# Mobile manipulator for chip packaging halls

**Who needs it and why**
- Packaging plants whose staff still carry chip carriers between stations by hand. The plant runs the robots itself, and its own technicians repair them.
- A self-driving base with a collaborative arm on top. It fetches one carrier, takes it along and hands it over.

**Work**
- Payload 5 kg at the tool face, hand included; carriers weigh up to 3 kg.
- Carrier base 250 x 150 mm, with holes for four 6 mm pins at 180 x 80 mm. Its handling rib lies 150 mm above the base, is 50 mm across and 13 mm high, and stands out 3 mm on both sides.
- Serves station tables 900 to 1,000 mm high, up to 450 mm in from one long side of the robot.
- The carrier on board sits 850 to 1,100 mm above the floor, shielded toward the station up to 350 mm above its seat.
- Tool face to ISO 9409-1-50-4-M6.

**Driving**
- Turns on the spot in a 1.2 m aisle, arm parked.
- 1.2 m/s; sills of 10 mm; ramps of 5%.
- At most 250 kg, for raised floors.
- 8 hours on a charge at an average of 250 W. The plant's chargers suit 51.2 V batteries.

**Safety and surroundings**
- Stops before it touches anyone in its way; an emergency stop within reach from either long side.
- Under 1 gigohm to the floor (IEC 61340-5-1), also where the carrier sits.
- Arm joints IP54.

**Repair**
- One technician changes the battery in 15 minutes, arm in place.
- A failed arm drive is exchanged on site as a unit.

**Business**
- 200 a year; factory cost up to 30,000 euros.
- The maker is a mid-sized machine builder with machining, sheet metal, welding, plastics and coating in house, and regular suppliers of castings, forgings, mouldings, extrusions, electronics and drives.

# The design

**A steady deck on a moving base**

The aisle sets the base. With the driven axle at one end, the far corner sweeps a circle of about 1.6 m, so the axle goes to mid-length. Four steered or roller wheels would also turn on the spot, but they need four drives. The cost aim decides for two driven wheels and four swivel casters.

Six wheels on a real floor need some give. If the casters were sprung, the deck would sink whenever the arm reached out. I keep the casters rigid, 696 x 444 mm apart, and put each driven wheel on a sprung swing arm.

The spring gives 308 N at a lever of 295 mm. The wheel sits at 195 mm, so that is 466 N on the tyre, and about 510 N with the drive's own weight. The pivot lies 45 mm above the floor and 195 mm behind the axle, so a wheel's pull changes its load by only 45/195 = 0.23 of itself. At a friction of 0.6 each wheel pulls about 269 N, or 20 Nm. The wheel rises 12 mm and drops 13.

The arm stretched sideways over the near edge with 5 kg tips with about 97 Nm about the near casters. The remaining 197 kg or so at 197 mm hold with 381 Nm. The far wheel's spring takes 229 of that and the near one gives 28 back. That leaves 180 Nm, so the far casters stay down.

A 3,000 rpm motor through 20:1 would give 1.18 m/s on a 150 mm wheel, just short. With 16:1 it is 1.47 m/s, and I limit it to 1.2. A 5% ramp takes about 146 N with rolling drag, or 5.5 Nm a wheel against 18 Nm rated.

The chassis is mostly 5 mm S235, laser cut, folded and welded, then drilled and tapped as one piece so that weld distortion doesn't reach the threads. Nothing in it needs a press tool, which suits 200 a year.

The two wheel motors almost meet in the middle, with 54 mm between them. The battery therefore lies above them. Lifted out upward, it would need cabinet and arm off first. I make it a drawer on two steel angles that pulls out sideways: one upper cover, four plugs and four screws. At 40 Ah it weighs 21 kg, which one person can handle. Fuses, contactors and controllers clip on rails outside the bulkheads and face outward behind the same covers.

Two safety scanners at opposite corners look out through an 18 mm slot between lower and upper covers. The wheel brakes give 16 Nm each, 427 N together, or 2 m/s². From 1.2 m/s that is 0.36 m, inside a protective field of 0.75 m. Down a 5% ramp only 1.5 m/s² is left. From 1.4 m/s the stop would then take 0.65 m and leave 0.10 m for reaction, so the limit is 1.2 m/s, which needs 0.48. From 1.0 m/s it takes 0.33 m of the shorter field used up to that speed. That field is 0.55 m, as 0.45 would leave only 0.12. Rubber safety edges wrap the base's ends and corners below.

**Height and mass**

A welded frame of 40 mm steel tube stands on four aluminium feet and carries a 15 mm deck at 965 mm. Frame and deck take the arm's moment, so the panels and door can be thin, flat sheet. A self-supporting folded cabinet would need stiff seams just where the service openings are.

Deck and base top plate are aluminium, 28 kg together. In steel they would weigh 83 kg and bring an estimated 210 kg to about 264, over the limit.

The carrier's table is a 280 x 170 mm aluminium plate with four pins, on rubber mounts against jolts. As the rubber would cut it off from the floor, a braided copper lead runs from under the table to the deck, onto a spot left free of paint. A folded 6 mm aluminium guard stands between it and the station.

**An arm that repairs in units**

A complete bought arm would take a large share of the cost aim and leave the plant dependent on its supplier. I build the arm from bought gears, motors, brakes and encoders.

The links are 380 and 420 mm. With the tool pointing down, the grip lies 323 mm below the wrist. The carrier's rib is 150 mm above a 1,000 mm table, so the wrist is 288 mm above the shoulder, which leaves 746 mm level. The arm stands 60 mm toward the station side, so 241 mm are lost to the bumper and 505 remain. At 700 mm of links only 397 would.

Payload at the flange with the arm level is 49 N x 0.955 m = 47 Nm at J2. With the links' own weight and the load's overhang I estimate 121 Nm, still to be measured. The motor gives 1.7 Nm x 100 x 0.8 = 136 Nm, and I rate the joint at 135. J3 needs an estimated 59 Nm and has 64, so that smaller size can't serve J2.

J5 sees less than 20 Nm and has 28. J4 sees much the same with the wrist bent, and has 64. J6 holds only the load's offset, a few Nm against 28. J1 is upright and needs torque for acceleration and floor slope; it has 135. The brakes hold 200 Nm at J2 and 120 at J3 through the gear. At J2 eleven M6 screws on a 48 mm circle, at 10 kN each, hold 396 Nm by friction against a peak of 204.

Six different joints would mean six sets of parts. I pair them: J1 and J2, J3 and J4, J5 and J6 each share one size and one L-shaped housing. Every joint is a cartridge built and tested on the bench, then screwed in from its mouth, so a technician exchanges it whole.

The three housings and two links are A356 sand castings with 5 mm walls. Milled from solid, most of the block would be chips; die-casting tools for five hollow shapes don't pay at 200 a year. Cans, hubs, board carriers and pedestal are turned 6061. The cable tubes are stainless steel, ground where seal and bearing run.

Every joint has a 13 mm bore, wide enough for the leads' plugs. Arm power and bus run through J1 to J5, a tool line through all six. Camera and gripper leads run outside in a hose with two straps, so they can be changed without opening a joint. Lip seals, O-rings, gaskets and dust rings close the joints.

The gripper's fingers have a groove for the carrier's rib, so the carrier can hardly turn in the grip.

**Putting it together**

Chassis first, then casters, wheel drives, switchgear and scanners, lower covers, top plate, battery and upper covers. The cabinet frame follows with the control box, then the deck. The arm goes on from the pedestal outward, with its cables threaded on the way. Panels and door come last.

**Verdicts**

- Payload: J3 has about 8% in hand and J2 12%, on estimates; to be tested. The hand weighs about 1.7 kg and leaves 3.3 for the carrier: met.
- Station reach: met, 505 mm at the highest table, with the arm fully stretched.
- Seat height: met, 991 mm. Shield: met, 398 mm above the seat at its lower end.
- Tool face: met, four M6 threads on a 50 mm circle with a 63 mm pilot and a 6 mm pin hole.
- Aisle: met, about 1.08 m. The hose sets this, as it bows out some 100 mm behind the rear bumper.
- Speed: met, limited to 1.2 m/s. Ramp: met; its foot asks 9 mm of droop.
- Sill: the wheel travel covers 10 mm. Driving forward shifts about 125 N from the driven wheels to the casters, so the two front ones need about 540 N to climb it, or 565 with a 50 Ah battery, against 540 N of grip. From a standstill that is missed, so larger caster wheels or stronger wheel springs have to be worked out. Until then it must take the sill with a run-up: to be tested.
- Mass: met on the estimate of 210 kg, or 215 with a 50 Ah battery; to be weighed.
- Eight hours: 2,048 Wh / 250 W = 8.2 h with a new battery run flat. That leaves no reserve, so it is missed once the battery ages. To last until aged to 80% it must hold 2,000 Wh / 0.8 = 2,500 Wh, so 50 Ah: about 5 kg more, and its room has to be worked out. Either size has the 51.2 V that the plant's chargers suit.
- Stopping for people: 0.27 m of the field is left for reaction down a ramp, 0.22 s at 1.2 m/s; to be tested. Toward a station the scanners' fields are left open while the robot docks and the arm works, so there it can touch someone before it stops: missed. That side needs a safety sensor of its own, which isn't in the model yet.
- Emergency stops: met, two on the deck, each 125 mm in from the base's long side, and two on the base.
- Static: chassis, deck and the carrier's table are to be measured. The table's lead, 50 mm of braid with 5 mm² of copper, adds 0.018 x 0.05 / 5 = 0.0002 ohm, so the table fares as the deck does.
- IP54 joints: to be tested. The cabinet is vented and not sealed.
- Battery in 15 minutes: to be tested; at 26 kg it must slide onto a trolley, not be lifted. Arm drive as a unit: met, though stator and magnets are bonded to their carriers.
- Cost: not costed; before release it has to be summed from quotes against the 30,000 euros. Two wheel drives, paired joints, sand castings and untooled sheet serve it.

Three weak spots remain. On a twisted floor one rigid caster can lift; how far the robot then rocks with the arm out must be calculated before release. The arm has no hard stops, so a control fault could wind up its leads. These carry the arm's stop lines too, so each joint must get a mechanical stop. Its room beside the screw heads has to be worked out, and its form where a joint makes a full turn or more. The base's stop buttons sit at 45° on the corners, where they end level with the bumpers at side and end; at 30° they would stand 10 mm proud at the sides. A wall that presses the rubber in could still knock them, so they need a shroud that leaves them in easy reach.

Not yet in the model:
- Arm stops: these hold up release, as people could be hurt.
- Safety sensor toward the station: this too, for the same reason.
- 50 Ah battery: this too, as the brief asks for eight hours.
- Larger caster wheels or stronger wheel springs: these too, as the brief asks for sills of 10 mm.
- Shrouds for the base's stop buttons: these too, as a knock could break a button.

design.py (build123d, millimetres) builds the pieces and their assembly, and ends with product, the parts list, where each made piece names the folder of its shop programs. Its other words: bodies: what moves as one, the first standing still; joins: how the copies of a body hold; joints: a tree, each at 0 in the pose drawn; stops: copies that meet at the end of a range; couples: gears, screws, belts and cables; rolls: how it runs on the floor; springs: their two ends; cables: drawn only; order: each copy with the way it comes from, and how far; show: about six seconds of the product at work; along: threaded on before the wire is fixed; yearly: how many are made in a year; spec: the ratings, loads, sizes and flows of such a product; drives: what moves each axis; tools: tool points with their payload. Part 1 of 5:

FILE: design.py
import math
from bisect import bisect
from collections import defaultdict
from dataclasses import dataclass
from functools import cache
from itertools import accumulate

from build123d import *


# ------------------------------------------------------------------ driving base
BASE_L, BASE_W, BASE_H, BASE_R = 842, 582, 300, 60
COVER_T = 1.5
EDGE_BREAK = 0.5                                          # round the rims of top plate and deck
SKIRT_Z, SLOT_Z0, SLOT_Z1 = 20, 169, 187                  # the lidars look out between the two covers
TOP_T, TOP_EDGE_R = 12, 6
TOP_Z = BASE_H - TOP_T
BUMPER_T, BUMPER_H, BUMPER_X = 10, 24, 262
LIGHT_X, LIGHT_Z, LIGHT_H, DIFFUSER_T, DIFFUSER_LAP = 321, 145, 14, 3, 6
COVER_SCREW_X, LOWER_SCREW_Z, COVER_HOLE, COVER_GAP = 232, 86, 7, 1
SEAM_X, UPPER_SCREW_Z, SEAM_SLOT = 242, (212, 264), 8     # the upper covers meet once on each side, under two screw heads
BASE_STOP_Z, BASE_STOP_ANGLE = 238, 45                    # stop button, on the corner's arc
END_SCREW_Y, END_DROP = 64, 35                            # the covers are screwed to brackets at each end, where the lower ones meet
END_PORT, PORT_BODY, PORT_HOLES = (72, 30), (104, 38), 44  # a unit behind each bracket looks out flush with the covers
BRACKET_W, BRACKET_LEG, BRACKET_T, BRACKET_BOLTS = 160, 58, 5, (382, 55)
PLATE_T, FLOOR_Z = 5, 22                                  # welded chassis
BAY_X, BAY_Y, SIDE_FLANGE, BULKHEAD_TOP, BULKHEAD_FLANGE = 252, 190, 44, 274, 38
TOP_SCREWS = [p for x in (45, 215) for p in ((x, 219), (-x, 219))]  # along one side
GEAR_Z = 236                                              # rails, wheel drivers and cable ways lie at this height, behind the upper covers
END_WAY_Y, END_WAY_D, SIDE_WAY_X, SIDE_WAY_D = 29, 50, 212, 40  # cable holes in bulkheads and side frames
BUMPER_LEAD_Y = 105
DECK_WAY, CASTER_WAY, SMALL_WAY_D = (300, 30), (300, 0), 30  # cable holes in scan deck and caster plate
SPACER_AT, SPACER_L = ((280, 265), (350, 40)), 60         # the scan decks stand on the caster plates
CASTER_H, CASTER_PLATE_T, CASTER_AT = 100, 8, (348, 222)
CASTER_WHEEL_D, CASTER_TRAIL, CASTER_HOLES = 75, 25, (60, 56)
WHEEL_D, WHEEL_W, TYRE_T, WHEEL_Y = 150, 40, 12, 252
SWING_Y, SWING_T, SWING_TAIL = 199, 22, 20
# Both arms pivot far behind the axle and low, so that a wheel's pull changes its load by only 0.23 of itself: it grips to 20 N m
PIVOT_AT, PIVOT_D, BUSH_D, SPIGOT_D = (-195, 45), 25, 32, 16  # x and z
PAD_T, PAD_X, PAD_TOP = 10, (-225, -85), 85               # doubles the side frame at the pivot
PIVOT_RELIEF = (50, 2.5)                                  # the floor plate and its weld stand back from the pivot bush's flange
SPRING_AT, LIMIT_AT, LIMIT_BUSH = (100, 70), (-112, 58), (21, 27)  # the wheel drops 13 and rises 12
SPRING_D, SPRING_WIRE, SPRING_COILS, SPRING_FREE, SPRING_FITTED = 28, 3.5, 13.5, 128, 88  # 510 N on a tyre, 280 at full droop
BUFFER, BUFFER_THREAD = (20, 14, 35), 12                  # foot, tip and height; two face each other in a spring
GEARBOX_NOSE, GEARBOX_FLANGE, GEARBOX_CIRCLE, GEARBOX_FACE = 64, 92, 79, 44
HUB_PILOT, HUB_CIRCLE, HUB_PIN, HUB_WEB = 40, 31.5, 5, 8  # ISO 9409-1-31.5-7-M5
LIDAR_AT, LIDAR, LIDAR_HOLES = (368, 238), 60, 18         # at two opposite corners
LIDAR_PLATE_L, LIDAR_PLATE_T, LIDAR_GAP = 130, 6, 2       # it stands on three jack screws that level the beam
LIDAR_JACKS, LIDAR_FEET = ((22, -38), (-22, -38), (0, -92)), ((12, -54), (-12, -54))  # two screws pull it down on them
BATTERY, BATTERY_Z, BATTERY_FRONT = (330, 380, 90), 172, (368, 3)  # a drawer behind the upper cover, which pulls out to the far side
BATTERY_HOLES, BATTERY_PINS, BATTERY_PIN = (176, 27), (150, 12), 10  # screws in its front, pins in its back
RUNNER, RUNNER_T, DRAWER_PLAY = 30, 4, 1                  # it slides on two angles
RAIL_Y, RAIL_L, RAIL_HOLES = 170, 216, 96                 # two top-hat rails outside each bulkhead, EN 60715 TH35
DRIVER_X, DRIVER_HOLES = 80, 65                           # both wheel drivers hang outside the near side frame
DUCT, DUCT_WALL, DUCT_HOLES = (270, 40, 60), 1.5, 100     # carries the cables between the wheel motors
ANTENNA_AT, ANTENNA_THREAD = (-345, 230), 16              # the antenna stands on the top plate, behind the cabinet
ENTRY_AT, ENTRY_WAY_X, ENTRY_SCREWS = (-305, -72), -33, ((0, 0), (32, 0))
# Cables from base to cabinet, each with its diameter and its place about the middle of their hole
TRUNK = {"48 V": (8, -4, -10), "24 V": (5, 5, -10), "data": (6, -4, 11), "enable": (5, 4, 11), "near stop": (4, 10, -3), "far stop": (4, 10, 4)}
AXLE_Z = WHEEL_D / 2
FLOOR_TOP = FLOOR_Z + PLATE_T
CASTER_TOP = CASTER_H + CASTER_PLATE_T
SPRING_TOP = SPRING_AT[1] + SPRING_FITTED
SCAN_DECK_Z = CASTER_TOP + SPACER_L
DROOP = math.degrees((LIMIT_BUSH[0] - 10) / 2 / math.dist(LIMIT_AT, PIVOT_AT))
BUFFER_RIM = complex(*SPRING_AT) + complex(BUFFER[1] / 2, BUFFER[2]) - complex(*PIVOT_AT)  # from the pivot to where the buffers meet
BUMP = math.degrees(math.asin((SPRING_TOP - BUFFER[2] - PIVOT_AT[1]) / abs(BUFFER_RIM)) - math.atan2(BUFFER_RIM.imag, BUFFER_RIM.real))

# ------------------------------------------------------------------ cabinet
CAB_X, CAB_L, CAB_W, CAB_Z = 46, 700, 450, 355
DECK_Z, DECK_T = 965, 15
TUBE, TOP_TUBE, TUBE_WALL, TUBE_R = 40, 25, 2, 3
FOOT_L, FOOT_W, FOOT_AT, FOOT_BOLTS = 120, 60, (246, 155), 32
PANEL_T, DOOR_T, PANEL_GAP, PANEL_INSET, GUSSET, GUSSET_HOLE = 1.5, 2, 2, 4, 44, 14
VENT_Z, VENT_RAYS, VENT_HOLE, VENT_FIRST, VENT_PITCH, VENT_COUNT = 755, 12, 7, 22, 13.5, 7
FAN, FAN_HOLES = 120, 105                                 # 120 mm fan frame
LOCK_Z, LOCK_Y, LOCK_THREAD, LOCK_FLATS, LOCK_PLAY = 822, -137, 20, 18, 0.6
RIVET_NUT = (6, 7, 10)                                    # M4: hole, sunk head, length
HINGE_Z, HINGE_T, HINGE_HOLES = (495, 825), 5, (16, 15)
GROMMET_Z, GROMMET_Y, GROMMET_HOLE = 440, (-92, -52), 28
BOX_X, BOX, BOX_HOLES, SHELF_SCREW_Y = 14, (380, 280, 230), (165, 115), 60  # arm control box
DECK_SCREW_X, DECK_THREAD, ACCESS_HOLE = (-250, 0, 250), 9.5, 18
GUARD_X, GUARD_L, GUARD_Y, GUARD_H, GUARD_T, GUARD_FLANGE = 161, 230, -140, (424, 500), 6, 46
DECK_STOP_X, DECK_STOP_Y, STOP_HOLE = -29, 166, 22.5      # 22 mm panel buttons, IEC 60947-5-1
STOP_POCKET, STOP_WALL = 44, 5                            # they clamp 6 mm at most
TABLE_AT, TABLE_L, TABLE_W, TABLE_T, DAMPER = (272, 40), 170, 280, 6, 20  # damped load table
TABLE_LEAD = (10, 1)                                      # braid that leads the table's charge past its rubber mounts: width and thickness
FRAME_TOP = DECK_Z - DECK_T
OPENING_Z0, OPENING_Z1 = CAB_Z + TUBE, FRAME_TOP - TOP_TUBE
OPENING_L, OPENING_W, OPENING_H = CAB_L - 2 * TUBE, CAB_W - 2 * TUBE, OPENING_Z1 - OPENING_Z0

# ------------------------------------------------------------------ arm
ARM_AT = (-222, -60)
SHOULDER_H, LOWER_ARM_L, FOREARM_L, FLANGE_L = 220, 380, 420, 155
POSE = (44, -26, 126, -99, 47, 13)                        # J1 to J6, from the arm standing straight up
LIMITS = (360, 135, 150, 360, 180, 360)
WALL, CAST_ON, SEAM, CAP_TILT, CAP_WALL, CAP_SEAT, CAP_SCREW_INSET = 5, 5, 2, 30, 3.5, 9, 9
CORE_R = 3                                                # inside the castings
CAP_SPIGOT, CAP_GROOVE, CAP_CROWN, CAP_THREAD = 5, (-3.5, -1.5), 5, 5.3  # the threads are blind
RATIO, OUTPUT_PLACES = 100, 12                            # one place takes the diamond pin, the others screws
CAN_FLANGE, CAN_SPIGOT, CAN_THREAD, BRAKE_PILOT = 5, 2, 8.5, 1.5
LEAD_ANGLE, LEAD_SLOT = 113, 6                            # open to the rim, so that the motor's leads go in with their plug on
CABLE_TUBE, CABLE_BORE, TUBE_PLAY, TUBE_SEAL = 16, 13, 0.05, (22, 3)  # the bore passes an XT30 plug, 11.5 across its corners
TUBE_BEARING, TUBE_JOURNAL = ("6702", 15, 21, 4, 16.8), 14.98  # the tube's rear end slides in its inner ring
SHAFT_BORE, NUT_THREAD, ROTOR_NUT = 17, (20, 1), (30, 27, 5, 3)  # the nut: outside, across flats, length of thread, where the flats begin
RETAINER_T, RETAINER_RIM, RETAINER_NIP = 2.5, 7, 0.2      # the front bearing stands proud of its seat by the nip, so the retainer clamps it
DISC, DISC_GAP, DISC_PLAY = (3.5, 2, 7), 0.1, 0.04        # brake disc: depth in the brake, thickness, hub; air at each face; play on the shaft
CODE_RING, READ_HEAD, READ_GAP, RING_SCREW = 3, 1.6, 0.7, 4  # a ring each side of the head, set on a feeler gauge and locked by M2 set screws
HEAD_PILOT, HEAD_CIRCLE, HEAD_WINDOW = 35, 39, 12         # the head's spigot and screws in the brake; its windows pass gauge and key
GRIP_FLANGE, GRIP_NOSE, GRIP_MOUTH = (16, 0.6), (12, 12), (10.4, 7)  # rubber grips at the cable tubes' ends: diameter and length of each part
# The leads in a cable tube, each with its diameter and its place
ARM_LEADS = {"plus": (2.4, 2.9, 0.5), "minus": (2.4, 0.1, 1.5), "signals": (2.8, -3, 0.5), "tool": (3, 0, -2.4)}
CARRIER_PILOT, CARRIER_FLOOR, CARRIER_H, CARRIER_PADS = 44, 10, 15, (7, 26, 16)  # pads: width, degrees to the cutter's ends, cutter
SEAT_PLAY, JOURNAL_OVER, DOWEL_TIGHT = 0.2, 0.01, 0.02    # cartridge in housing; a bearing's tight ring, k5 or N7; a dowel's hole under size
BOARD_D, BOARD_T, BOARD_HOLE, BOARD_CIRCLE, BOARD_GAP, BOARD_SLOT_R = 60, 1.6, 13, 50, 2.5, 24
# The board's three power connectors lie flat along chords. Each has a frame with x outward and y toward its wires
MOTOR_PLUG, TUBE_PLUG, TWIN_PLUG = 30, 150, 270           # to the motor, through the cable tube, to the module's other board
PLUG_X, PLUG_PINS, PLUG_HOLE, PLUG_BODY, PLUG_BACK, PLUG_H = 19.5, -15, 1.9, (-11, 5), 8, 5.2
XT30, MR30 = (10.2, (-2.5, 2.5)), (12, (-3.5, 0, 3.5))    # width and poles
SMALL_PLUG, ENCODER_PLUG = (10.8, 3.3), (-0.5, 12)        # CAN and stop lines, or the brake, beside each power plug; the encoders' on the board
HEAT_PAD = ((13.5, 26), (-4, 9), 3)                       # under the half bridges, in the motor plug's frame; its free thickness
PEDESTAL_D, PEDESTAL_CIRCLE, PEDESTAL_FOOT = 156, 140, 12
HOSE_D, HOSE_AT, HOSE_THREAD = 18, (-222, 62), 20
FIT, FLAT, DOWEL, ARM_CABLE_HOLE = 0.04, 0.6, 4, 40       # a pilot's play; depth of the rotor shafts' flats
FLAT_PLAY = 0.06                                          # more off each flat in the wave generator, which the rotor's nut then clamps
PIN_LAND, PIN_PLAY = 1, 0.02                              # a diamond pin's head: the width of its two lands, and their play in an H7 hole
PIN_HEAD, PIN_SHANK, PIN_SHANK_L = {4: 4.5, 5: 5.5, 6: 7}, {4: 3, 5: 4, 6: 4}, 6  # by the head's diameter: its height, and the shank's diameter
FOOT_PIN, FOOT_PIN_HOLE = 6, 7.5                          # the deck's dowel and diamond pin, and the depth of their holes in the pedestal
TAG, TAG_Z, TAG_T, TAG_R = (56, 62), 116, 1, 65.05        # plate for the calibration tag


@dataclass(frozen=True)
class Module:
    """A two-axis module; its two joints share every piece. A joint's z runs outward from the housing's mouth."""
    name: str
    size: int             # of the strain wave gear
    d: int                # housing
    long: int             # from the crossing of the axes to the mouth of the long leg
    short: int            # and to the mouth of the short leg
    cap: tuple            # diameter, height, y and z of its seat
    cover: int            # on the link that the short leg carries
    gear: int
    circle: int
    bolt: int
    bolts: int
    boss: int
    output: int
    output_circle: int
    output_bolt: int
    race: int
    cup: int
    ring_h: int
    case_h: int
    can: int
    stator: tuple         # outside, bore, length
    bearing: tuple        # name, bore, outside, width, the inner ring's outside
    phase: float          # a motor lead over its insulation
    brake_h: int
    torque: tuple         # N m: motor, brake, joint rated, joint peak
    grams: tuple          # gear unit, stator, rotor, brake

    face = property(lambda m: m.ring_h + 10)                          # the output face
    pilot = property(lambda m: m.face - 2.5)                          # where a link's pilot recess begins
    web = property(lambda m: m.face + 6)                              # the link's screws bear here
    web_hole = property(lambda m: m.output_circle - 2 * m.output_bolt - 2)
    shoulder = property(lambda m: -m.case_h - CAN_FLANGE)             # the housing's shoulder under the can's flange
    ring_end = property(lambda m: m.shoulder - 2 * m.bolt)
    front = property(lambda m: -m.case_h - RETAINER_T)                # outer face of the front bearing, which locates the rotor both ways
    collar = property(lambda m: m.front - m.bearing[3])               # its inner face, on the shaft's collar and the can's shoulder
    retainer = property(lambda m: m.bearing[2] + 2 * RETAINER_RIM)
    stator_top = property(lambda m: m.collar - 2)
    can_end = property(lambda m: m.stator_top - m.stator[2] - 2.5)
    rear = property(lambda m: m.can_end - m.bearing[3])               # outer face of the rear bearing, which floats on the wave washer
    plate_end = property(lambda m: m.rear - 1)
    plate_pilot = property(lambda m: m.bearing[2] + 4)
    brake_end = property(lambda m: m.plate_end - m.brake_h)
    board = property(lambda m: m.brake_end - CARRIER_H - BOARD_GAP)
    lip = property(lambda m: m.bearing[2] - min(4, m.bearing[3] - 1))  # bore of the shoulders behind the outer rings
    brake_screw = property(lambda m: 25 if m.can_end - m.brake_end > 21 else 20)
    brake_seat = property(lambda m: m.can_end + 7 - m.brake_screw)    # the heads of the brake's screws are sunk to here
    cup_top = property(lambda m: m.face - 11.5)                       # the flexspline's boss, inside the output bearing
    can_circle = property(lambda m: (m.can + m.stator[0]) / 2)
    lead = property(lambda m: min(m.stator[0] / 2 - 3.5, 25))         # radius at which the motor's lead runs back
    seat = property(lambda m: m.gear + SEAT_PLAY)
    shaft = property(lambda m: m.bearing[1] + JOURNAL_OVER)
    shaft_top = property(lambda m: 9 - m.case_h)                      # the nut bears on the wave generator here
    neck = property(lambda m: m.shaft_top - 2)
    nose = property(lambda m: m.shaft_top + ROTOR_NUT[2] - 0.5)
    shaft_end = property(lambda m: m.brake_end - 0.5 - CODE_RING)
    head_end = property(lambda m: m.shaft_end - READ_GAP - READ_HEAD)
    slow_ring = property(lambda m: m.head_end - READ_GAP - CODE_RING)  # the back of the output's code ring
    tube_top = property(lambda m: m.face - 2)
    tube_step = property(lambda m: m.head_end + 0.5)                  # leaves that ring 1.2 to be set in
    tube_end = property(lambda m: m.brake_end - CARRIER_H)
    opening = property(lambda m: m.cap[0] - 16)                       # under the cap
    groove = property(lambda m: m.opening - 2.4)                      # of the cap's O-ring
    mount_thread = property(lambda m: 2 * m.bolt + 1.5)
    mount_holes = property(lambda m: circle_points(m.circle, m.bolts))
    output_holes = property(lambda m: circle_points(m.output_circle, OUTPUT_PLACES)[1:])
    dowel = property(lambda m: [(m.output_circle / 2, 0)])
    can_holes = property(lambda m: circle_points(m.can_circle, 3, 30))
    retainer_holes = property(lambda m: circle_points(m.bearing[2] + 6, 3))
    cap_holes = property(lambda m: circle_points(m.cap[0] - CAP_SCREW_INSET, 3, 90))
    cover_holes = property(lambda m: circle_points(m.cover - 10, 3, 180))
    hatch = property(lambda m: m.cover - 20)                          # under a link's cover


SHOULDER = Module("Shoulder", 25, 130, 157, 74, (120, 25, -36, -8), 84, 107, 96, 5, 10, 86, 64, 48, 6, 72, 63, 10, 22, 84, (70, 44, 30),
                  ("6805", 25, 37, 7, 28.8), 2.1, 14, (1.7, 2, 135, 204), (1350, 390, 155, 300))
ELBOW = Module("Elbow", 20, 108, 142, 66, (102, 25, -29, -7), 74, 93, 82, 5, 6, 72, 52, 39, 5, 59, 51, 8, 19, 70, (56, 36, 26),
               ("6804", 20, 32, 7, 23.8), 1.7, 13, (0.8, 1.2, 64, 107), (870, 225, 85, 200))
WRIST = Module("Wrist", 17, 90, 120, 62, (84, 20, -24, -6), 62, 79, 71, 4, 6, 62, 44, 32, 4, 50, 43, 7, 16, 60, (46, 30, 18),
               ("6704", 20, 27, 4, 22.6), 1.7, 12, (0.35, 0.5, 28, 70), (520, 115, 24, 130))
MODULES = (SHOULDER, ELBOW, WRIST)

# Links: x along the link, y along the axes of its heads. Rows: x, y from, y to, half width, fullness.
LOWER_ARM_ROWS = ((0, 79, 130, 67, 4), (50, 77, 129, 63, 3.7), (120, 70, 125, 55, 3.1), (200, 64, 120, 47, 2.8),
                  (270, 64, 117, 45, 2.9), (335, 68, 117, 53, 3.6), (LOWER_ARM_L, 70, 117, 56, 4))
FOREARM_ROWS = ((ELBOW.long - 4, -54, 54, 54, 2), (170, -54, 54, 54, 2), (186, -50, 59, 53.5, 2), (212, -30, 76, 50, 2.1), (246, 8, 97, 45, 2.2),
                (282, 45, 115, 41, 2.4), (325, 60, 123, 39, 2.7), (375, 65, 120, 43, 3.5), (FOREARM_L, 67, 116, 47, 4))
LOWER_STRAP_X, FOREARM_STRAP_X, STRAP_W, STRAP_T = 262, 340, 20, 3
LINK_COVER_T, GASKET_T, GASKET_FREE, COVER_BOSS = 3, 1, 1.2, 8
COVER_DEPTH = LINK_COVER_T + GASKET_T
HUB_D, HUB_TOP, HUB_SCREW_Z, HUB_THREAD = 96, 33, 25, 12  # joins the forearm to J4

# ------------------------------------------------------------------ tool
ISO_PILOT, ISO_RECESS, ISO_CIRCLE, ISO_PIN, ISO_PILOT_H, ISO_RECESS_H = 63, 31.5, 50, 6, 6.5, 6.2  # ISO 9409-1-50-4-M6
ISO_PIN_HOLE = 7.5                                        # depth of the flange's blind pin hole, which keeps the tool's diamond pin captive
TOOL_HUB_D, TOOL_HUB_TOP, TOOL_SCREW_Z, TOOL_THREAD = 81, 25, 20, 9.5
TOOL_ROOM, TOOL_BOLT_SEAT, TOOL_BOLT_ROOM = 27.3, 5.5, 11
SOCKET_THREAD, SOCKET_SEAT, SOCKET_BACK = (8, 0.5), (12, 0.5), (6.5, 11)  # M8 panel socket, IEC 61076-2-104: its spot face, and its plug behind the wall
SOCKET_SLOTS = ((10, 29, 16.5), (6, 8, 19))               # in the tool hub, for that plug and its cores: width, inner centre, floor
TOOL_PLATE_T, TOOL_PLATE_H, TOOL_PLATE_X, TOOL_HOSE_AT = 12, 96, (-36, 80), (63, 14)
GRIPPER, GRIPPER_FOOT, GRIPPER_HOLES = (62, 70, 100), 8, (20, 41)
JAW_Y, JAW_W, JAW_H, JAW_STROKE = 23, 20, 8, 12
FINGER_L, FINGER_W, FINGER_T, FINGER_Y, FINGER_HOLES = 58, 22, 8, 42, 6
FINGER_TIP, FINGER_PAD = (5, 20), 2                       # how far the tip stands in, and its length; rubber pad
FINGER_GROOVE = (14, 4)                                   # keys the work's handling rib, so that it cannot turn in the grip
CAMERA, CAMERA_Z, CAMERA_HOLES = (26, 70, 66), 72, 28
FLANGE_FACE = FLANGE_L - WRIST.long

CLEAR = {2: 2.4, 3: 3.4, 4: 4.5, 5: 5.5, 6: 6.6, 8: 9, 10: 11}  # clearance holes, ISO 273 medium
PITCH = {2: 0.4, 3: 0.5, 4: 0.7, 5: 0.8, 6: 1, 8: 1.25, 10: 1.5, 16: 1.5, 20: 1.5, 22: 1.5}
UP = (Align.CENTER, Align.CENTER, Align.MIN)


# ================================================================== modelling helpers
def circle_points(d, count, start=0):
    return [(d / 2 * math.cos(a), d / 2 * math.sin(a)) for a in (math.radians(start + 360 * k / count) for k in range(count))]


def corners(x, y, at=(0, 0)):
    return [(at[0] + u, at[1] + v) for u, v in ((x, y), (-x, y), (-x, -y), (x, -y))]


def profile(*points):
    """Half the section of a round piece; each point is (diameter, z) or (diameter, z, chamfer)."""
    plain, outline = [Vector(p[0] / 2, p[1]) for p in points], []
    for k, p in enumerate(points):
        here, around = plain[k], (plain[k - 1], plain[(k + 1) % len(plain)])
        outline += [here + (q - here).normalized() * p[2] for q in around] if len(p) > 2 else [here]
    with BuildSketch(Plane.XZ) as section:
        Polygon(*outline, align=None)
    return section.sketch


def turned(*points):
    with BuildPart() as piece:
        revolve(profile(*points), Axis.Z)
    return piece.part


def ring(outside, inside, z0, z1, edge=0):
    """A plain ring or disc, its edges broken by edge."""
    broken = (edge,) if edge else ()
    hole = broken if inside else ()
    return turned((inside, z0, *hole), (outside, z0, *broken), (outside, z1, *broken), (inside, z1, *hole))


def holes(points, d, z0, z1, frame=Location()):
    """Holes of diameter d from z0 to z1, in the piece being built."""
    with Locations(*[frame * Pos(x, y, (z0 + z1) / 2) for x, y in points]):
        Cylinder(d / 2, abs(z1 - z0), mode=Mode.SUBTRACT)


def tap_depth(size, length):
    """How far the core drill's full diameter runs in a blind hole with that length of thread."""
    return length + 3 * PITCH[size]


def blind_threads(points, size, z, length, frame=Location()):
    """Tapped holes that run down from z, with the core drill's hole and point below the thread."""
    core, end = size - PITCH[size], z - tap_depth(size, length)
    with Locations(*[frame * Pos(x, y) for x, y in points]):
        add(turned((0, z), (size, z), (size, z - length), (core, z - length), (core, end), (0, end - 0.3 * core)), mode=Mode.SUBTRACT)


def countersinks(points, size, z, depth, frame=Location()):
    """Clearance holes down from z, sunk for ISO 10642 heads."""
    head, hole = 2.24 * size, CLEAR[size]
    with Locations(*[frame * Pos(x, y, z) for x, y in points]):
        add(turned((0, 2), (head + 4, 2), (hole, (hole - head) / 2), (hole, -depth), (0, -depth)), mode=Mode.SUBTRACT)


def rivet_nut_holes(points, z, wall, frame=Location()):
    hole, head, _ = RIVET_NUT
    with Locations(*[frame * Pos(x, y, z) for x, y in points]):
        add(turned((0, 0), (head, 0), (hole, (hole - head) / 2), (hole, -wall), (0, -wall)), mode=Mode.SUBTRACT)


def block(x, y, z, r=0, mode=Mode.ADD):
    """A box between the given pairs of coordinates, its upright edges rounded by r, in the piece being built."""
    with BuildSketch(Plane.XY.offset(min(z))) as plan:
        with Locations((sum(x) / 2, sum(y) / 2)):
            RectangleRounded(abs(x[1] - x[0]), abs(y[1] - y[0]), r) if r else Rectangle(abs(x[1] - x[0]), abs(y[1] - y[0]))
    extrude(plan.sketch, amount=abs(z[1] - z[0]), mode=mode)


def both(size):
    return -size / 2, size / 2


def facing(at, way, x=None):
    """A frame at that point whose z points that way."""
    return Plane(at, x_dir=x, z_dir=way).location


def radial(d, z, count, start=0):
    """Frames round a diameter whose z point outward."""
    return [Rot(0, 0, start + 360 * k / count) * Pos(d / 2, 0, z) * Rot(0, 90, 0) for k in range(count)]


# ================================================================== the arm's skin
def long_mouth(m):
    return Pos(0, 0, m.long)


def short_mouth(m):
    return Pos(0, m.short, 0) * Rot(-90, 0, 0)


def cap_seat(m):
    return Pos(0, *m.cap[2:]) * Rot(90 + CAP_TILT, 0, 0)


def barrel(m, wall):
    """The short leg, which bends over from its mouth to the cap's seat."""
    sections = ((short_mouth(m) * Pos(0, 0, CAST_ON), m.d), (Pos(0, m.short / 3, 0) * Rot(-90 + CAP_TILT / 5, 0, 0), m.d + 2),
                (cap_seat(m) * Pos(0, 0, CAST_ON) * Rot(180, 0, 0), m.cap[0] - CAST_ON / 3))
    with BuildPart() as body:
        for place, d in sections:
            with BuildSketch(Plane(place * Rot(0, 0, 90))):
                Circle(d / 2 - wall)
        loft()
    return body.part


def leg(m, wall, end):
    """The long leg: straight at its mouth, drawn in a little where it runs into the barrel."""
    r, straight = m.d / 2 - wall, m.long - 72
    with BuildPart() as body:
        with BuildSketch(Plane.XZ):
            with BuildLine():
                Polyline((r - 7, 0), (0, 0), (0, m.long + end), (r, m.long + end), (r, straight))
                TangentArc((r, straight), (r - 7, 0), tangent=(0, -1))
            make_face()
        revolve(axis=Axis.Z)
    return body.part.rotate(Axis.Z, 90)


def beyond(frame, z, size=300):
    """All that lies past z in that frame."""
    return frame * Solid.make_box(size, size, size, Plane((-size / 2, -size / 2, z)))


@cache
def module_skin(m):
    """The housing as cast, reaching past each of its three machined faces."""
    with BuildPart() as body:
        add(barrel(m, 0))
        add(leg(m, 0, CAST_ON) - beyond(cap_seat(m), CAST_ON - 1))
        crotch = [e for e in body.edges(Select.NEW) if (cap_seat(m).inverse() * Pos(e @ 0.5)).position.Z < 0]
        fillet(crotch, 5)
    return body.part


def link_section(x, y0, y1, half_w, n):
    """A rounded outline across the link; n: 2 an ellipse, 4 full. Its flatter faces lean from the parting, z = 0, for draft."""
    y, half, edges = (y0 + y1) / 2, (y1 - y0) / 2, []
    lean = min(0.02 * (n - 2) * half_w, 0.3 * half)
    turns = [k * math.pi / 400 for k in range(401)]
    rise = [abs(math.sin(t)) ** (2 / n) if 0 < k < 400 else 0 for k, t in enumerate(turns)]
    for high in (half_w, -half_w):
        fine = [Vector(x, y + (half - lean * r) * math.copysign(abs(math.cos(t)) ** (2 / n), math.cos(t)), high * r) for t, r in zip(turns, rise)]
        run = [0, *accumulate((b - a).length for a, b in zip(fine, fine[1:]))]
        spots = [(bisect(run, s := run[-1] * k / 12) - 1, s) for k in range(1, 12)]
        points = [fine[0], *(fine[i] + (fine[i + 1] - fine[i]) * ((s - run[i]) / (run[i + 1] - run[i])) for i, s in spots), fine[-1]]
        ways = [Vector(0, -lean, way * high).normalized() * (run[-1] / 12) for way in (1, -1)]
        edges.append(Edge.make_spline(points, ways, parameters=list(range(13)), scale=False))
    return Wire(edges)


def head_rows(row, way):
    """Rows that close a link round the joint at that row, like a rounded puck."""
    x, y0, y1, r, n = row
    y, half, rows = (y0 + y1) / 2, (y1 - y0) / 2, []
    for angle in (15, 30, 45, 57, 68, 77, 84):
        out = math.sin(math.radians(angle))
        high = half * (1 - out ** n) ** (1 / n)
        rows.append((x + way * r * out, y - high, y + high, r * math.cos(math.radians(angle)), n - (n - 2.5) * out ** 2))
    return rows[::way]


def even(rows, count=36):
    """Rows at even steps, on curves that pass through the given ones and never overshoot them."""
    steps = [math.hypot(b[0] - a[0], max(abs(v - u) for u, v in zip(a[1:4], b[1:4]))) for a, b in zip(rows, rows[1:])]
    rates = [[(v - u) / h for u, v in zip(a, b)] for a, b, h in zip(rows, rows[1:], steps)]
    slopes = [rates[0], *([2 * p * q / (p + q) if p * q > 0 else 0 for p, q in zip(a, b)] for a, b in zip(rates, rates[1:])), rates[-1]]
    out = []
    for i in range(count):
        s, k = i * sum(steps) / (count - 1), 0
        while k < len(steps) - 1 and s > steps[k]:
            s, k = s - steps[k], k + 1
        t, h = s / steps[k], steps[k]
        out.append([(1 + 2 * t) * (1 - t) ** 2 * a + t * (1 - t) ** 2 * h * p + t * t * (3 - 2 * t) * b + t * t * (t - 1) * h * q
                    for a, b, p, q in zip(rows[k], rows[k + 1], slopes[k], slopes[k + 1])])
    return out


@cache
def link_skin(rows, wall=0):
    """A link's outer body, or with wall its room. It closes round each end that is a head."""
    inner = []
    for k, (x, y0, y1, half_w, n) in enumerate(rows):
        a, b = rows[max(k - 1, 0)], rows[min(k + 1, len(rows) - 1)]
        low, high = (wall * math.hypot(1, (b[i] - a[i]) / (b[0] - a[0])) for i in (1, 2))
        inner.append((x, y0 + low, y1 - high, half_w - wall, n))
    start = head_rows(inner[0], -1) if rows[0][4] > 2 else []
    return Solid.make_loft([link_section(*row) for row in even(start + inner + head_rows(inner[-1], 1))])


def head(m, x):
    """The joint's frame on a link whose head lies at x."""
    return Pos(x, 0, 0) * short_mouth(m)


def dome(m, wall=0):
    """A cap's outside, or with wall its hollow: a low crown that rounds off into the rim."""
    r, h = m.cap[0] / 2 - wall, m.cap[1] - wall
    with BuildPart() as body:
        with BuildSketch(Plane.XZ) as section:
            with BuildLine():
                Polyline((0, h), (0, 0), (r, 0), (r, 0.55 * m.cap[1] - wall / 2))
                TangentArc((0, h), (r, 0.55 * m.cap[1] - wall / 2), tangent=(1, 0))
            make_face()
            fillet(section.vertices().group_by(Axis.X)[-1].sort_by(Axis.Y)[-1], 0.55 * m.cap[1] - wall)
        revolve(axis=Axis.Z)
    return body.part


# ================================================================== the arm's castings
@cache
def module_room(m):
    """The housing's hollow, which stops short of the three rings that are machined."""
    with BuildPart() as short_room:
        add(barrel(m, WALL) - beyond(short_mouth(m), m.ring_end) - beyond(cap_seat(m), -CAP_SEAT))
        fillet(short_room.faces().filter_by(Axis.Y).edges(), CORE_R)
    with BuildPart() as room:
        add(leg(m, WALL, m.ring_end))
        fillet(room.edges().group_by(Axis.Z)[-1], CORE_R)
        add(beyond(cap_seat(m), -CAP_SEAT - 1), mode=Mode.SUBTRACT)
        add(beyond(short_mouth(m), m.ring_end - 1) & short_mouth(m) * ring(m.d - 4, 0, m.ring_end - 2, 0), mode=Mode.SUBTRACT)
        add(short_room.part)
    return room.part


def make_housing(m):
    with BuildPart() as housing:
        add(module_skin(m))
        add([beyond(face, 0) for face in (long_mouth(m), short_mouth(m), cap_seat(m))], mode=Mode.SUBTRACT)
        add(module_room(m), mode=Mode.SUBTRACT)
        for mouth in (long_mouth(m), short_mouth(m)):
            with Locations(mouth):  # seat of gear and motor can
                add(turned((0, 1), (m.seat + 3, 1), (m.seat, -0.5), (m.seat, m.shoulder), (m.can + 2, m.shoulder), (m.can + 1, m.shoulder - 0.5),
                           (m.can + 1, m.ring_end - 1.5), (0, m.ring_end - 1.5)), mode=Mode.SUBTRACT)
            blind_threads(m.mount_holes, m.bolt, m.shoulder, m.mount_thread, mouth)
        with Locations(cap_seat(m)):
            add(turned((0, 1), (m.opening + 4, 1), (m.opening, -1), (m.opening, -CAP_SEAT - 1.5), (0, -CAP_SEAT - 1.5)), mode=Mode.SUBTRACT)
        blind_threads(m.cap_holes, 3, 0, CAP_THREAD, cap_seat(m))
    return housing.part


def make_cap(m):
    spigot, hollow, (low, high), top = m.opening - 0.2, m.opening - 6, CAP_GROOVE, m.cap[1] - CAP_CROWN
    with BuildPart() as cap:
        add(dome(m))
        add(turned((0, 0), (spigot, 0), (spigot, high), (m.groove, high), (m.groove, low), (spigot, low), (spigot, -CAP_SPIGOT, 0.4), (0, -CAP_SPIGOT)))  # O-ring groove
        add(turned((0, -CAP_SPIGOT), (hollow, -CAP_SPIGOT), (hollow, top - 6), (m.cap[0] / 2, top), (0, top)), mode=Mode.SUBTRACT)
        holes(m.cap_holes, CLEAR[3], 0, CAP_WALL)
        with BuildSketch(Plane.XY.offset(CAP_WALL)):
            with PolarLocations(m.cap[0] / 2, 3, 90):
                SlotCenterToCenter(CAP_SCREW_INSET, 6)
        extrude(amount=m.cap[1], mode=Mode.SUBTRACT)
    return cap.part


LOWER_ARM_HEADS = ((SHOULDER, LOWER_ARM_ROWS[0]), (ELBOW, LOWER_ARM_ROWS[-1]))
FOREARM_HEADS = ((WRIST, FOREARM_ROWS[-1]),)
FOREARM_MOUTH = Rot(0, 90, 0) * long_mouth(ELBOW)


def cover_seat(m, row):
    """The height of a head's cover seat in its joint's frame."""
    return row[2] - m.short - COVER_DEPTH


def link_outside(rows, heads):
    with BuildPart() as body:
        add(link_skin(rows))
        for m, row in heads:
            with Locations(head(m, row[0])):
                add(ring(m.d, 0, SEAM - CAST_ON, m.web))
    return body.part


@cache
def link_room(rows, heads):
    """A link's hollow: it leaves a web and a cover boss in each head, and a collar at an open end."""
    with BuildPart() as room:
        add(link_skin(rows, WALL))
        for m, row in heads:
            seat = cover_seat(m, row)
            with Locations(head(m, row[0])):
                add(ring(m.d - 2, 0, 0, m.web + 2), mode=Mode.SUBTRACT)
                add(turned((0, seat - COVER_BOSS), (m.cover + 2, seat - COVER_BOSS), (m.cover + 18, seat + 4), (0, seat + 4)), mode=Mode.SUBTRACT)
        if rows is FOREARM_ROWS:
            with Locations(FOREARM_MOUTH):
                add(turned((HUB_D - 6, -10), (HUB_D + 30, -10), (HUB_D + 30, HUB_TOP + 12), (HUB_D + 6, HUB_TOP + 12), (HUB_D - 6, HUB_TOP + 4)), mode=Mode.SUBTRACT)
    return room.part


def output_seat(m, bolts=None):
    """What every driven piece has toward its joint: the pilot recess, the cable hole, the bolt holes and the press seat of its pin."""
    with BuildPart() as seat:
        add(turned((0, m.pilot - 1), (m.output + 3, m.pilot - 1), (m.output, m.pilot + 0.5), (m.output, m.face), (m.web_hole, m.face), (m.web_hole, m.web + 1), (0, m.web + 1)))
        for points, d in ((bolts or m.output_holes, CLEAR[m.output_bolt]), (m.dowel, PIN_SHANK[DOWEL] - DOWEL_TIGHT)):
            with Locations(*[(x, y, m.face - 1) for x, y in points]):
                Cylinder(d / 2, m.web - m.face + 2, align=UP)
    return seat.part


def machine_head(m, row):
    seat, frame = cover_seat(m, row), head(m, row[0])
    with Locations(frame):
        add(turned((0, -10), (m.d + 8, -10), (m.d + 8, SEAM), (m.gear + 3, SEAM), (m.gear + 2, SEAM + 0.5), (m.gear + 2, m.pilot), (0, m.pilot)), mode=Mode.SUBTRACT)
        add(output_seat(m), mode=Mode.SUBTRACT)
        add(turned((0, m.web), (m.hatch, m.web), (m.hatch, seat), (m.cover, seat), (m.cover, seat + 10), (0, seat + 10)), mode=Mode.SUBTRACT)
    holes(m.cover_holes, 3, seat - COVER_BOSS, seat, frame)


def make_lower_arm():
    with BuildPart() as link:
        add(link_outside(LOWER_ARM_ROWS, LOWER_ARM_HEADS))
        add(link_room(LOWER_ARM_ROWS, LOWER_ARM_HEADS), mode=Mode.SUBTRACT)
        for m, row in LOWER_ARM_HEADS:
            machine_head(m, row)
    return link.part


FOREARM_SCREWS = radial(ELBOW.d - 1, HUB_SCREW_Z, 6)


def make_forearm():
    with BuildPart() as link:
        add(link_outside(FOREARM_ROWS, FOREARM_HEADS))
        add(link_room(FOREARM_ROWS, FOREARM_HEADS), mode=Mode.SUBTRACT)
        machine_head(*FOREARM_HEADS[0])
        with Locations(FOREARM_MOUTH):
            add(turned((0, -10), (130, -10), (130, SEAM), (HUB_D + 1, SEAM), (HUB_D, SEAM + 0.5), (HUB_D, HUB_TOP), (0, HUB_TOP)), mode=Mode.SUBTRACT)
        for frame in FOREARM_SCREWS:
            countersinks([(0, 0)], 5, 0, 10, FOREARM_MOUTH * frame)
    return link.part


def make_link_cover(m):
    with BuildPart() as cover:
        Cylinder(m.cover / 2 - 0.3, LINK_COVER_T, align=UP)
        countersinks(m.cover_holes, 3, LINK_COVER_T, LINK_COVER_T)
    return cover.part


def make_cover_gasket(m):
    with BuildPart() as gasket:
        add(ring(m.cover - 0.6, m.hatch, 0, GASKET_FREE))
        holes(m.cover_holes, 3.2, 0, GASKET_FREE)
    return gasket.part


# ================================================================== the arm's turned pieces
PEDESTAL_H = SHOULDER_H - SHOULDER.long
PEDESTAL_HOLES, PEDESTAL_DOWELS, PEDESTAL_POCKET = circle_points(PEDESTAL_CIRCLE, 4, 45), circle_points(PEDESTAL_CIRCLE - 8, 2), 16


def make_pedestal():
    """Drawn in J1's frame, so its foot is at the highest z."""
    m, seat = SHOULDER, PEDESTAL_H - PEDESTAL_FOOT
    with BuildPart() as pedestal:
        revolve(profile((m.gear + 2, SEAM, 0.5), (m.d, SEAM, 0.5), (m.d, m.face), (PEDESTAL_D, seat - 2), (PEDESTAL_D, PEDESTAL_H, 0.5), (118, PEDESTAL_H, 0.5),
                        (112, m.web), (0, m.web), (0, m.pilot), (m.gear + 2, m.pilot)), Axis.Z)
        add(output_seat(m), mode=Mode.SUBTRACT)
        with BuildSketch() as pockets:
            with PolarLocations(PEDESTAL_CIRCLE / 2 + 10, 4, 45):
                SlotCenterToCenter(20, PEDESTAL_POCKET)
        extrude(amount=seat, mode=Mode.SUBTRACT)
        holes(PEDESTAL_HOLES, CLEAR[8], seat, PEDESTAL_H)
        with Locations(*[(x, y, PEDESTAL_H) for x, y in PEDESTAL_DOWELS]):
            add(turned((0, 0), (FOOT_PIN, 0), (FOOT_PIN, -FOOT_PIN_HOLE), (0, -FOOT_PIN_HOLE - 1.7)), mode=Mode.SUBTRACT)
    return pedestal.part


def make_motor_can(m):
    """Its spigot centres the gear on the motor's axis. The front bearing goes in from the gear's side, against a shoulder."""
    stator, bearing, top, recess, floor = m.stator[0], m.bearing[2], CAN_SPIGOT - m.case_h, m.retainer + 0.6, m.front - RETAINER_NIP
    with BuildPart() as can:
        revolve(profile((recess, -m.case_h), (m.boss - 8, -m.case_h), (m.boss - 8, top), (m.boss - FIT, top, 0.3), (m.boss - FIT, -m.case_h),
                        (m.gear - FIT, -m.case_h, 0.3), (m.gear - FIT, m.shoulder, 0.5), (m.can, m.shoulder), (m.can, m.can_end, 0.5),
                        (stator, m.can_end, 0.5), (stator, m.stator_top), (m.lip, m.stator_top), (m.lip, m.collar), (bearing, m.collar), (bearing, floor, 0.3), (recess, floor)), Axis.Z)
        holes(m.mount_holes, CLEAR[m.bolt], m.shoulder, -m.case_h)
        holes(m.retainer_holes, 3, m.stator_top, floor)
        blind_threads([(x, -y) for x, y in m.can_holes], 3, -m.can_end, CAN_THREAD, Rot(180, 0, 0))
    return can.part


def make_bearing_retainer(m):
    with BuildPart() as retainer:
        add(ring(m.retainer, m.lip, 0, RETAINER_T))
        countersinks(m.retainer_holes, 3, RETAINER_T, RETAINER_T)
    return retainer.part


def lead_slot(r, z0, z1):
    """The way of the motor's leads, from that radius out through the rim, in the piece being built."""
    with BuildSketch(Plane.XY.offset(z0).rotated((0, 0, LEAD_ANGLE))) as slot:
        with Locations((r + BOARD_D / 2, 0)):
            SlotCenterToCenter(BOARD_D, LEAD_SLOT)
    extrude(slot.sketch, amount=z1 - z0, mode=Mode.SUBTRACT)


def make_bearing_plate(m):
    """One spigot centres it in the can, the other centres the brake."""
    spigot, bearing, pilot, end = m.stator[0] - FIT, m.bearing[2], m.plate_pilot - FIT, m.plate_end - BRAKE_PILOT
    with BuildPart() as plate:
        revolve(profile((bearing, m.can_end + 2, 0.4), (spigot, m.can_end + 2, 0.5), (spigot, m.can_end), (m.can, m.can_end, 0.3), (m.can, m.plate_end, 0.3),
                        (pilot, m.plate_end), (pilot, end, 0.3), (m.lip, end), (m.lip, m.plate_end), (bearing, m.plate_end)), Axis.Z)
        holes(m.can_holes, CLEAR[3], m.plate_end, m.can_end)
        lead_slot(m.lead, m.plate_end, m.can_end + 2)
    return plate.part


def shaft_flats(m):
    """From, to and depth of the pairs of flats that drive the wave generator and the brake disc."""
    return (0.5 - m.case_h, m.nose, FLAT + FLAT_PLAY), (m.shaft_end, m.plate_end - 1, FLAT)


def make_rotor_shaft(m, stock=0):
    """Its nose is threaded for the nut. With stock, as it leaves the lathe for its two journals to be ground."""
    collar, journal, nose = m.shaft + 2.5, m.shaft + stock, NUT_THREAD[0] + JOURNAL_OVER
    neck = dict.fromkeys([(nose, m.neck), (max(nose, journal - 1), m.neck), (journal, m.neck - 0.5)])
    with BuildPart() as shaft:
        revolve(profile((SHAFT_BORE, m.nose), (nose, m.nose, 0.7), *neck, (journal, m.collar), (collar, m.collar, 0.3), (collar, m.can_end, 0.3),
                        (journal, m.can_end), (journal, m.shaft_end, 0.4 + stock / 2), (SHAFT_BORE, m.shaft_end)), Axis.Z)
        for *span, depth in shaft_flats(m):
            for way in (-1, 1):
                block((way * (m.shaft / 2 - depth), way * m.shaft), both(m.shaft), span, mode=Mode.SUBTRACT)
    return shaft.part


NUT_H = ROTOR_NUT[2] + TUBE_SEAL[1] + 0.5


def make_rotor_nut():
    """Clamps wave generator and front bearing against the shaft's collar, and carries the seal on the cable tube."""
    (outside, flats, long, foot), bore, seal = ROTOR_NUT, NUT_THREAD[0], TUBE_SEAL[0]
    with BuildPart() as nut:
        revolve(profile((bore, 0), (outside, 0, 0.3), (outside, NUT_H, 0.5), (seal, NUT_H, 0.3), (seal, long), (bore, long)), Axis.Z)
        for way in (-1, 1):
            block((way * flats / 2, way * outside), both(outside), (foot, NUT_H), mode=Mode.SUBTRACT)
    return nut.part


def make_cable_tube(m, stock=0):
    """Its front end stops in the output's bore; its rear journal takes the code ring and a bearing. With stock, as it leaves the lathe to be ground."""
    outside, journal = CABLE_TUBE if stock else CABLE_TUBE - TUBE_PLAY, TUBE_JOURNAL + stock
    with BuildPart() as tube:
        revolve(profile((CABLE_BORE, m.tube_top, 0.3), (outside, m.tube_top, 0.5), (outside, m.tube_step), (journal, m.tube_step),
                        (journal, m.tube_end, 0.3 + stock / 2), (CABLE_BORE, m.tube_end, 0.3)), Axis.Z)
    return tube.part


BOARD_HOLES, HEAD_HOLES, CARRIER_SLOT_R, CARRIER_LIP = circle_points(BOARD_CIRCLE, 3, 90), circle_points(HEAD_CIRCLE, 2, 60), 21, 19


def make_board_carrier():
    """A cup on the brake's pilot, which is z = 0. It covers the encoder, holds the cable tube's bearing, and leads the board's heat into the joint's metal."""
    seat, lip, pads = TUBE_BEARING[2] - JOURNAL_OVER, -CARRIER_FLOOR - TUBE_BEARING[3], -CARRIER_H - BOARD_GAP
    wide, clear, cutter = CARRIER_PADS
    with BuildPart() as carrier:
        revolve(profile((CARRIER_PILOT, 0, 0.4), (BOARD_D, 0, 0.3), (BOARD_D, -CARRIER_H, 0.3), (BOARD_CIRCLE + wide, -CARRIER_H), (BOARD_CIRCLE + wide, pads), (BOARD_CIRCLE - wide, pads),
                        (BOARD_CIRCLE - wide, -CARRIER_H), (CARRIER_LIP, -CARRIER_H), (CARRIER_LIP, lip), (seat, lip), (seat, -CARRIER_FLOOR, 0.3), (CARRIER_PILOT, -CARRIER_FLOOR)), Axis.Z)
        with BuildSketch(Plane.XY.offset(pads)):
            for angle in (90, 210, 330):
                SlotArc(Edge.make_circle(BOARD_CIRCLE / 2, start_angle=angle + clear, end_angle=angle + 120 - clear), cutter)
        extrude(amount=BOARD_GAP, mode=Mode.SUBTRACT)
        holes(BOARD_HOLES, CLEAR[3], pads, 0)
        lead_slot(CARRIER_SLOT_R, -CARRIER_H, 0)
    return carrier.part


def make_hub(m, d, top, screws, size, thread, bolts=None):
    """A disc on a joint's output that a sleeve is screwed to from the side."""
    pocket = m.output_circle + 2 * m.output_bolt + 1
    with BuildPart() as hub:
        revolve(profile((0, m.pilot), (d - FIT, m.pilot, 0.3), (d - FIT, top, 0.8), (pocket, top), (pocket, m.web), (0, m.web)), Axis.Z)
        add(output_seat(m, bolts), mode=Mode.SUBTRACT)
        for frame in screws:
            blind_threads([(0, 0)], size, 0, thread, frame)
    return hub.part


FOREARM_HUB_SCREWS, TOOL_HUB_SCREWS = radial(HUB_D, HUB_SCREW_Z, 6), radial(TOOL_HUB_D, TOOL_SCREW_Z, 6, 30)
TOOL_SCREWS, TOOL_PORT = radial(WRIST.d - 0.8, TOOL_SCREW_Z, 6, 30), radial(WRIST.d - 2 * SOCKET_SEAT[1], TOOL_SCREW_Z, 1, 180)[0]
TOOL_HUB_BOLTS = [(x, y) for x, y in WRIST.output_holes if abs(y) > 1]  # the lead passes opposite the pin
ISO_HOLES, ISO_DOWEL = circle_points(ISO_CIRCLE, 4, 45), [(0, -ISO_CIRCLE / 2)]


def make_forearm_hub():
    return make_hub(ELBOW, HUB_D, HUB_TOP, FOREARM_HUB_SCREWS, 5, HUB_THREAD)

def make_tool_hub():
    """Its slot is open toward the flange, which so slides on with its socket fitted and plugged."""
    with BuildPart() as hub:
        add(make_hub(WRIST, TOOL_HUB_D, TOOL_HUB_TOP, TOOL_HUB_SCREWS, 4, TOOL_THREAD, TOOL_HUB_BOLTS))
        for wide, inner, floor in SOCKET_SLOTS:
            with BuildSketch(Plane.XY.offset(floor)):
                with Locations((-inner - TOOL_HUB_D / 2, 0)):
                    SlotCenterToCenter(TOOL_HUB_D, wide)
            extrude(amount=TOOL_HUB_TOP - floor, mode=Mode.SUBTRACT)
    return hub.part


def make_tool_flange():
    step, floor = FLANGE_FACE - ISO_PILOT_H, FLANGE_FACE - ISO_RECESS_H
    with BuildPart() as flange:
        revolve(profile((TOOL_HUB_D, SEAM, 0.5), (WRIST.d, SEAM, 0.5), (WRIST.d, step, 1), (ISO_PILOT, step), (ISO_PILOT, FLANGE_FACE, 1), (ISO_RECESS, FLANGE_FACE, 0.5),
                        (ISO_RECESS, floor), (0, floor), (0, TOOL_ROOM), (40, TOOL_ROOM), (40, TOOL_HUB_TOP), (TOOL_HUB_D, TOOL_HUB_TOP)), Axis.Z)
        holes(ISO_HOLES, 6, TOOL_HUB_TOP, FLANGE_FACE)
        with Locations((*ISO_DOWEL[0], FLANGE_FACE)):
            add(turned((0, 0), (ISO_PIN, 0), (ISO_PIN, -ISO_PIN_HOLE), (0, -ISO_PIN_HOLE - 1.7)), mode=Mode.SUBTRACT)
        holes([(0, 0)], SOCKET_THREAD[0], -8, 0, TOOL_PORT)
        holes([(0, 0)], SOCKET_SEAT[0], 0, 2, TOOL_PORT)
        for frame in TOOL_SCREWS:
            countersinks([(0, 0)], 4, 0, 8, frame)
    return flange.part


BOARD_SLOT_ANGLE = 180 - LEAD_ANGLE  # the board lies turned over in its joint


def make_drive_board():
    with BuildPart() as board:
        with BuildSketch():
            Circle(BOARD_D / 2)
            Circle(BOARD_HOLE / 2, mode=Mode.SUBTRACT)
            with Locations(*BOARD_HOLES):
                Circle(3.2 / 2, mode=Mode.SUBTRACT)
            with PolarLocations(BOARD_SLOT_R + BOARD_D / 4, 1, BOARD_SLOT_ANGLE):
                SlotCenterToCenter(BOARD_D / 2, LEAD_SLOT, mode=Mode.SUBTRACT)
        extrude(amount=BOARD_T)
        for angle, (_, poles) in ((MOTOR_PLUG, MR30), (TUBE_PLUG, XT30), (TWIN_PLUG, XT30)):
            holes([(PLUG_X + x, PLUG_PINS) for x in poles], PLUG_HOLE, 0, BOARD_T, Rot(0, 0, angle))
    return board.part


def make_tag_plate():
    sweep = math.degrees(TAG[0] / TAG_R)
    with BuildPart() as plate:
        with BuildSketch(Plane.XZ.rotated((0, 0, -sweep / 2))):
            with Locations((TAG_R + TAG_T / 2, 0)):
                Rectangle(TAG_T, TAG[1])
        revolve(axis=Axis.Z, revolution_arc=sweep)
    return plate.part


# ================================================================== bought pieces of a joint
def make_bearing_outer(m):
    mid, top = m.ring_h / 2 + 1, m.ring_h + 6
    with BuildPart() as outer:
        revolve(profile((m.race, 0), (m.gear - FIT, 0), (m.gear - FIT, m.ring_h, 0.3), (m.boss, m.ring_h), (m.boss, top, 0.5), (m.race, top),
                        (m.race, mid + 3), (m.race + 6, mid), (m.race, mid - 3)), Axis.Z)
        holes(m.mount_holes, CLEAR[m.bolt], 0, m.ring_h)
    return outer.part


def make_bearing_inner(m):
    # The rollers are drawn as a ridge that runs in the outer ring's vee
    mid, race = m.ring_h / 2 + 1, m.race - 0.1
    with BuildPart() as inner:
        revolve(profile((m.cup + 1, 0.3), (race, 0.3), (race, mid - 3), (race + 6, mid), (race, mid + 3), (race, m.ring_h + 1.5), (m.output - FIT, m.ring_h + 1.5),
                        (m.output - FIT, m.face, 0.5), (CABLE_BORE, m.face, 0.8), (CABLE_BORE, m.tube_top), (CABLE_TUBE, m.tube_top), (CABLE_TUBE, m.cup_top, 0.5), (m.cup + 1, m.cup_top)), Axis.Z)
        holes(m.output_holes, m.output_bolt, m.cup_top + 0.5, m.face)
        holes(m.dowel, DOWEL, m.face - 5, m.face)
    return inner.part


def make_lip_seal(m):
    return turned((m.race, m.ring_h + 2), (m.race, m.ring_h + 6), (m.output + 2, m.ring_h + 6), (m.output - FIT, m.ring_h + 3), (m.output + 2, m.ring_h + 2))


def make_circular_spline(m):
    groove = CAN_SPIGOT + 0.3 - m.case_h
    with BuildPart() as spline:
        revolve(profile((m.cup + 3, 0), (m.gear - FIT, 0), (m.gear - FIT, -m.case_h, 0.5), (m.boss, -m.case_h), (m.boss, groove), (m.boss - 9, groove),
                        (m.boss - 9, -m.case_h), (m.cup + 0.2, -m.case_h), (m.cup + 0.2, 10 - m.case_h), (m.cup + 3, 10 - m.case_h)), Axis.Z)
        holes(m.mount_holes, CLEAR[m.bolt], -m.case_h, 0)
    return spline.part


def make_flexspline(m):  # the long cup reaches into the output bearing; its boss is drawn as a plain disc
    return turned((CABLE_TUBE + 4, m.cup_top), (m.cup, m.cup_top, 0.8), (m.cup, 0.5 - m.case_h), (m.cup - 1.2, 0.5 - m.case_h), (m.cup - 1.2, m.cup_top - 2), (CABLE_TUBE + 4, m.cup_top - 2))


def flat_bore(m, z0, z1, play):
    """Fills a round bore out to the shaft's two flats."""
    for way in (-1, 1):
        block((way * (m.shaft / 2 - FLAT + play), way * (m.shaft / 2 + 0.3)), both(9), (z0, z1))


def make_wave_generator(m):
    with BuildPart() as cam:
        revolve(profile((m.shaft + 0.02, m.shaft_top), (m.cup - 1.3, m.shaft_top, 0.5), (m.cup - 1.3, 1 - m.case_h, 0.5), (m.shaft + 2.5, 1 - m.case_h),
                        (m.shaft + 2.5, m.front), (m.shaft + 0.02, m.front, 0.3)), Axis.Z)
        flat_bore(m, 1 - m.case_h, m.shaft_top, 0.01)
    return cam.part


def make_tube_seal():
    """Turns with the rotor's nut and runs on the cable tube, so that no grease gets into the hollow shaft."""
    outside, wide = TUBE_SEAL
    return turned((CABLE_TUBE + 1.5, 0), (outside, 0), (outside, wide), (CABLE_TUBE + 1.5, wide), (CABLE_TUBE - TUBE_PLAY, wide - 0.8), (CABLE_TUBE - TUBE_PLAY, wide - 1.2))


def make_stator(m):
    """Laminations between two potted winding heads."""
    outside, bore, top, end = m.stator[0] - FIT, m.stator[1], m.stator_top, m.stator_top - m.stator[2]
    return turned((bore + 2, top), (outside, top, 1), (outside, end + 3), (outside - 2, end + 3), (outside - 2, end, 0.8), (bore + 2, end), (bore, end + 3), (bore, top - 3))


def make_rotor(m):
    return ring(m.stator[1] - 1, m.shaft + 2.5 + FIT, m.stator_top - m.stator[2] + 3, m.stator_top - 3, 0.3)


def make_ball_inner(bearing):
    # The balls are drawn as a ridge that runs in the outer ring's track
    _, bore, _, wide, land = bearing
    return turned((bore, 0, 0.3), (land, 0), (land, wide / 2 - 1), (land + 2, wide / 2), (land, wide / 2 + 1), (land, wide), (bore, wide, 0.3))


def make_ball_outer(bearing):
    outside, wide, land = bearing[2], bearing[3], bearing[4] + 0.1
    return turned((land, 0), (outside, 0, 0.3), (outside, wide, 0.3), (land, wide), (land, wide / 2 + 1), (land + 2, wide / 2), (land, wide / 2 - 1))


def make_wave_washer(m):  # 2 mm high when free; drawn flat at its fitted height
    return ring(m.bearing[2] - 0.6, m.lip, m.plate_end, m.rear)


def make_brake(m):  # drawn released, and its armature as part of the coil's body
    disc, bore, recess, pilot = 2 * m.lead - 7, m.shaft + 5, m.plate_end - BRAKE_PILOT - 0.2, m.brake_end - BRAKE_PILOT
    fixed_face, armature = m.plate_end - DISC[0] + DISC_GAP, m.plate_end - DISC[0] - DISC[1] - DISC_GAP
    with BuildPart() as brake:
        revolve(profile((bore, recess), (m.plate_pilot, recess), (m.plate_pilot, m.plate_end, 0.3), (m.can, m.plate_end, 0.3), (m.can, m.brake_end, 0.3),
                        (CARRIER_PILOT - FIT, m.brake_end), (CARRIER_PILOT - FIT, pilot, 0.3), (HEAD_PILOT, pilot, 0.3), (HEAD_PILOT, m.brake_end), (bore, m.brake_end),
                        (bore, armature), (disc, armature), (disc, fixed_face), (bore, fixed_face)), Axis.Z)
        block(both(m.can), both(HEAD_WINDOW), (pilot, m.brake_end), mode=Mode.SUBTRACT)
        holes(m.can_holes, CLEAR[3], m.brake_end, m.plate_end)
        holes(m.can_holes, 6, m.brake_end, m.brake_seat)
        holes(BOARD_HOLES, 3, m.brake_end, m.brake_end + 8)
        holes(HEAD_HOLES, 2, pilot, pilot + 6)
        lead_slot(m.lead, pilot, m.plate_end)
    return brake.part


def make_brake_disc(m):
    """It slides on the shaft's flats, so the springs squeeze it between both faces and put no thrust on the rotor."""
    hub, disc, bore, top = m.shaft + 4, 2 * m.lead - 8, m.shaft + 2 * DISC_PLAY, m.plate_end - DISC[0]
    back, end = top - DISC[1], top + 1 - DISC[2]
    with BuildPart() as rotor:
        revolve(profile((bore, top + 1), (hub, top + 1), (hub, top), (disc, top), (disc, back), (hub, back), (hub, end), (bore, end)), Axis.Z)
        flat_bore(m, end, top + 1, DISC_PLAY)
    return rotor.part


def make_encoder_head(m):
    """Its board, on a spacer ring that is spigoted and screwed to the brake."""
    outside, bore, foot, board = CARRIER_PILOT - 0.4, HEAD_PILOT - 2, m.brake_end - BRAKE_PILOT, m.head_end + READ_HEAD
    with BuildPart() as encoder:
        revolve(profile((bore, foot + 1), (HEAD_PILOT - FIT, foot + 1, 0.3), (HEAD_PILOT - FIT, foot), (outside, foot), (outside, m.head_end, 0.3),
                        (CABLE_TUBE + 2, m.head_end), (CABLE_TUBE + 2, board), (bore, board)), Axis.Z)
        block(both(CARRIER_PILOT), both(HEAD_WINDOW), (board, m.brake_end), mode=Mode.SUBTRACT)
        holes(HEAD_HOLES, CLEAR[2], m.head_end, foot)
        lead_slot(max(m.lead - 1, CARRIER_SLOT_R), m.head_end, foot)
    return encoder.part


def ring_screws(m, fast):
    """Frames at the tips of a code ring's set screws: one on a flat of the rotor shaft, or two on the cable tube."""
    return radial(m.shaft - 2 * FLAT, m.shaft_end + CODE_RING / 2, 1) if fast else radial(TUBE_JOURNAL, m.slow_ring + CODE_RING / 2, 4)[2:]
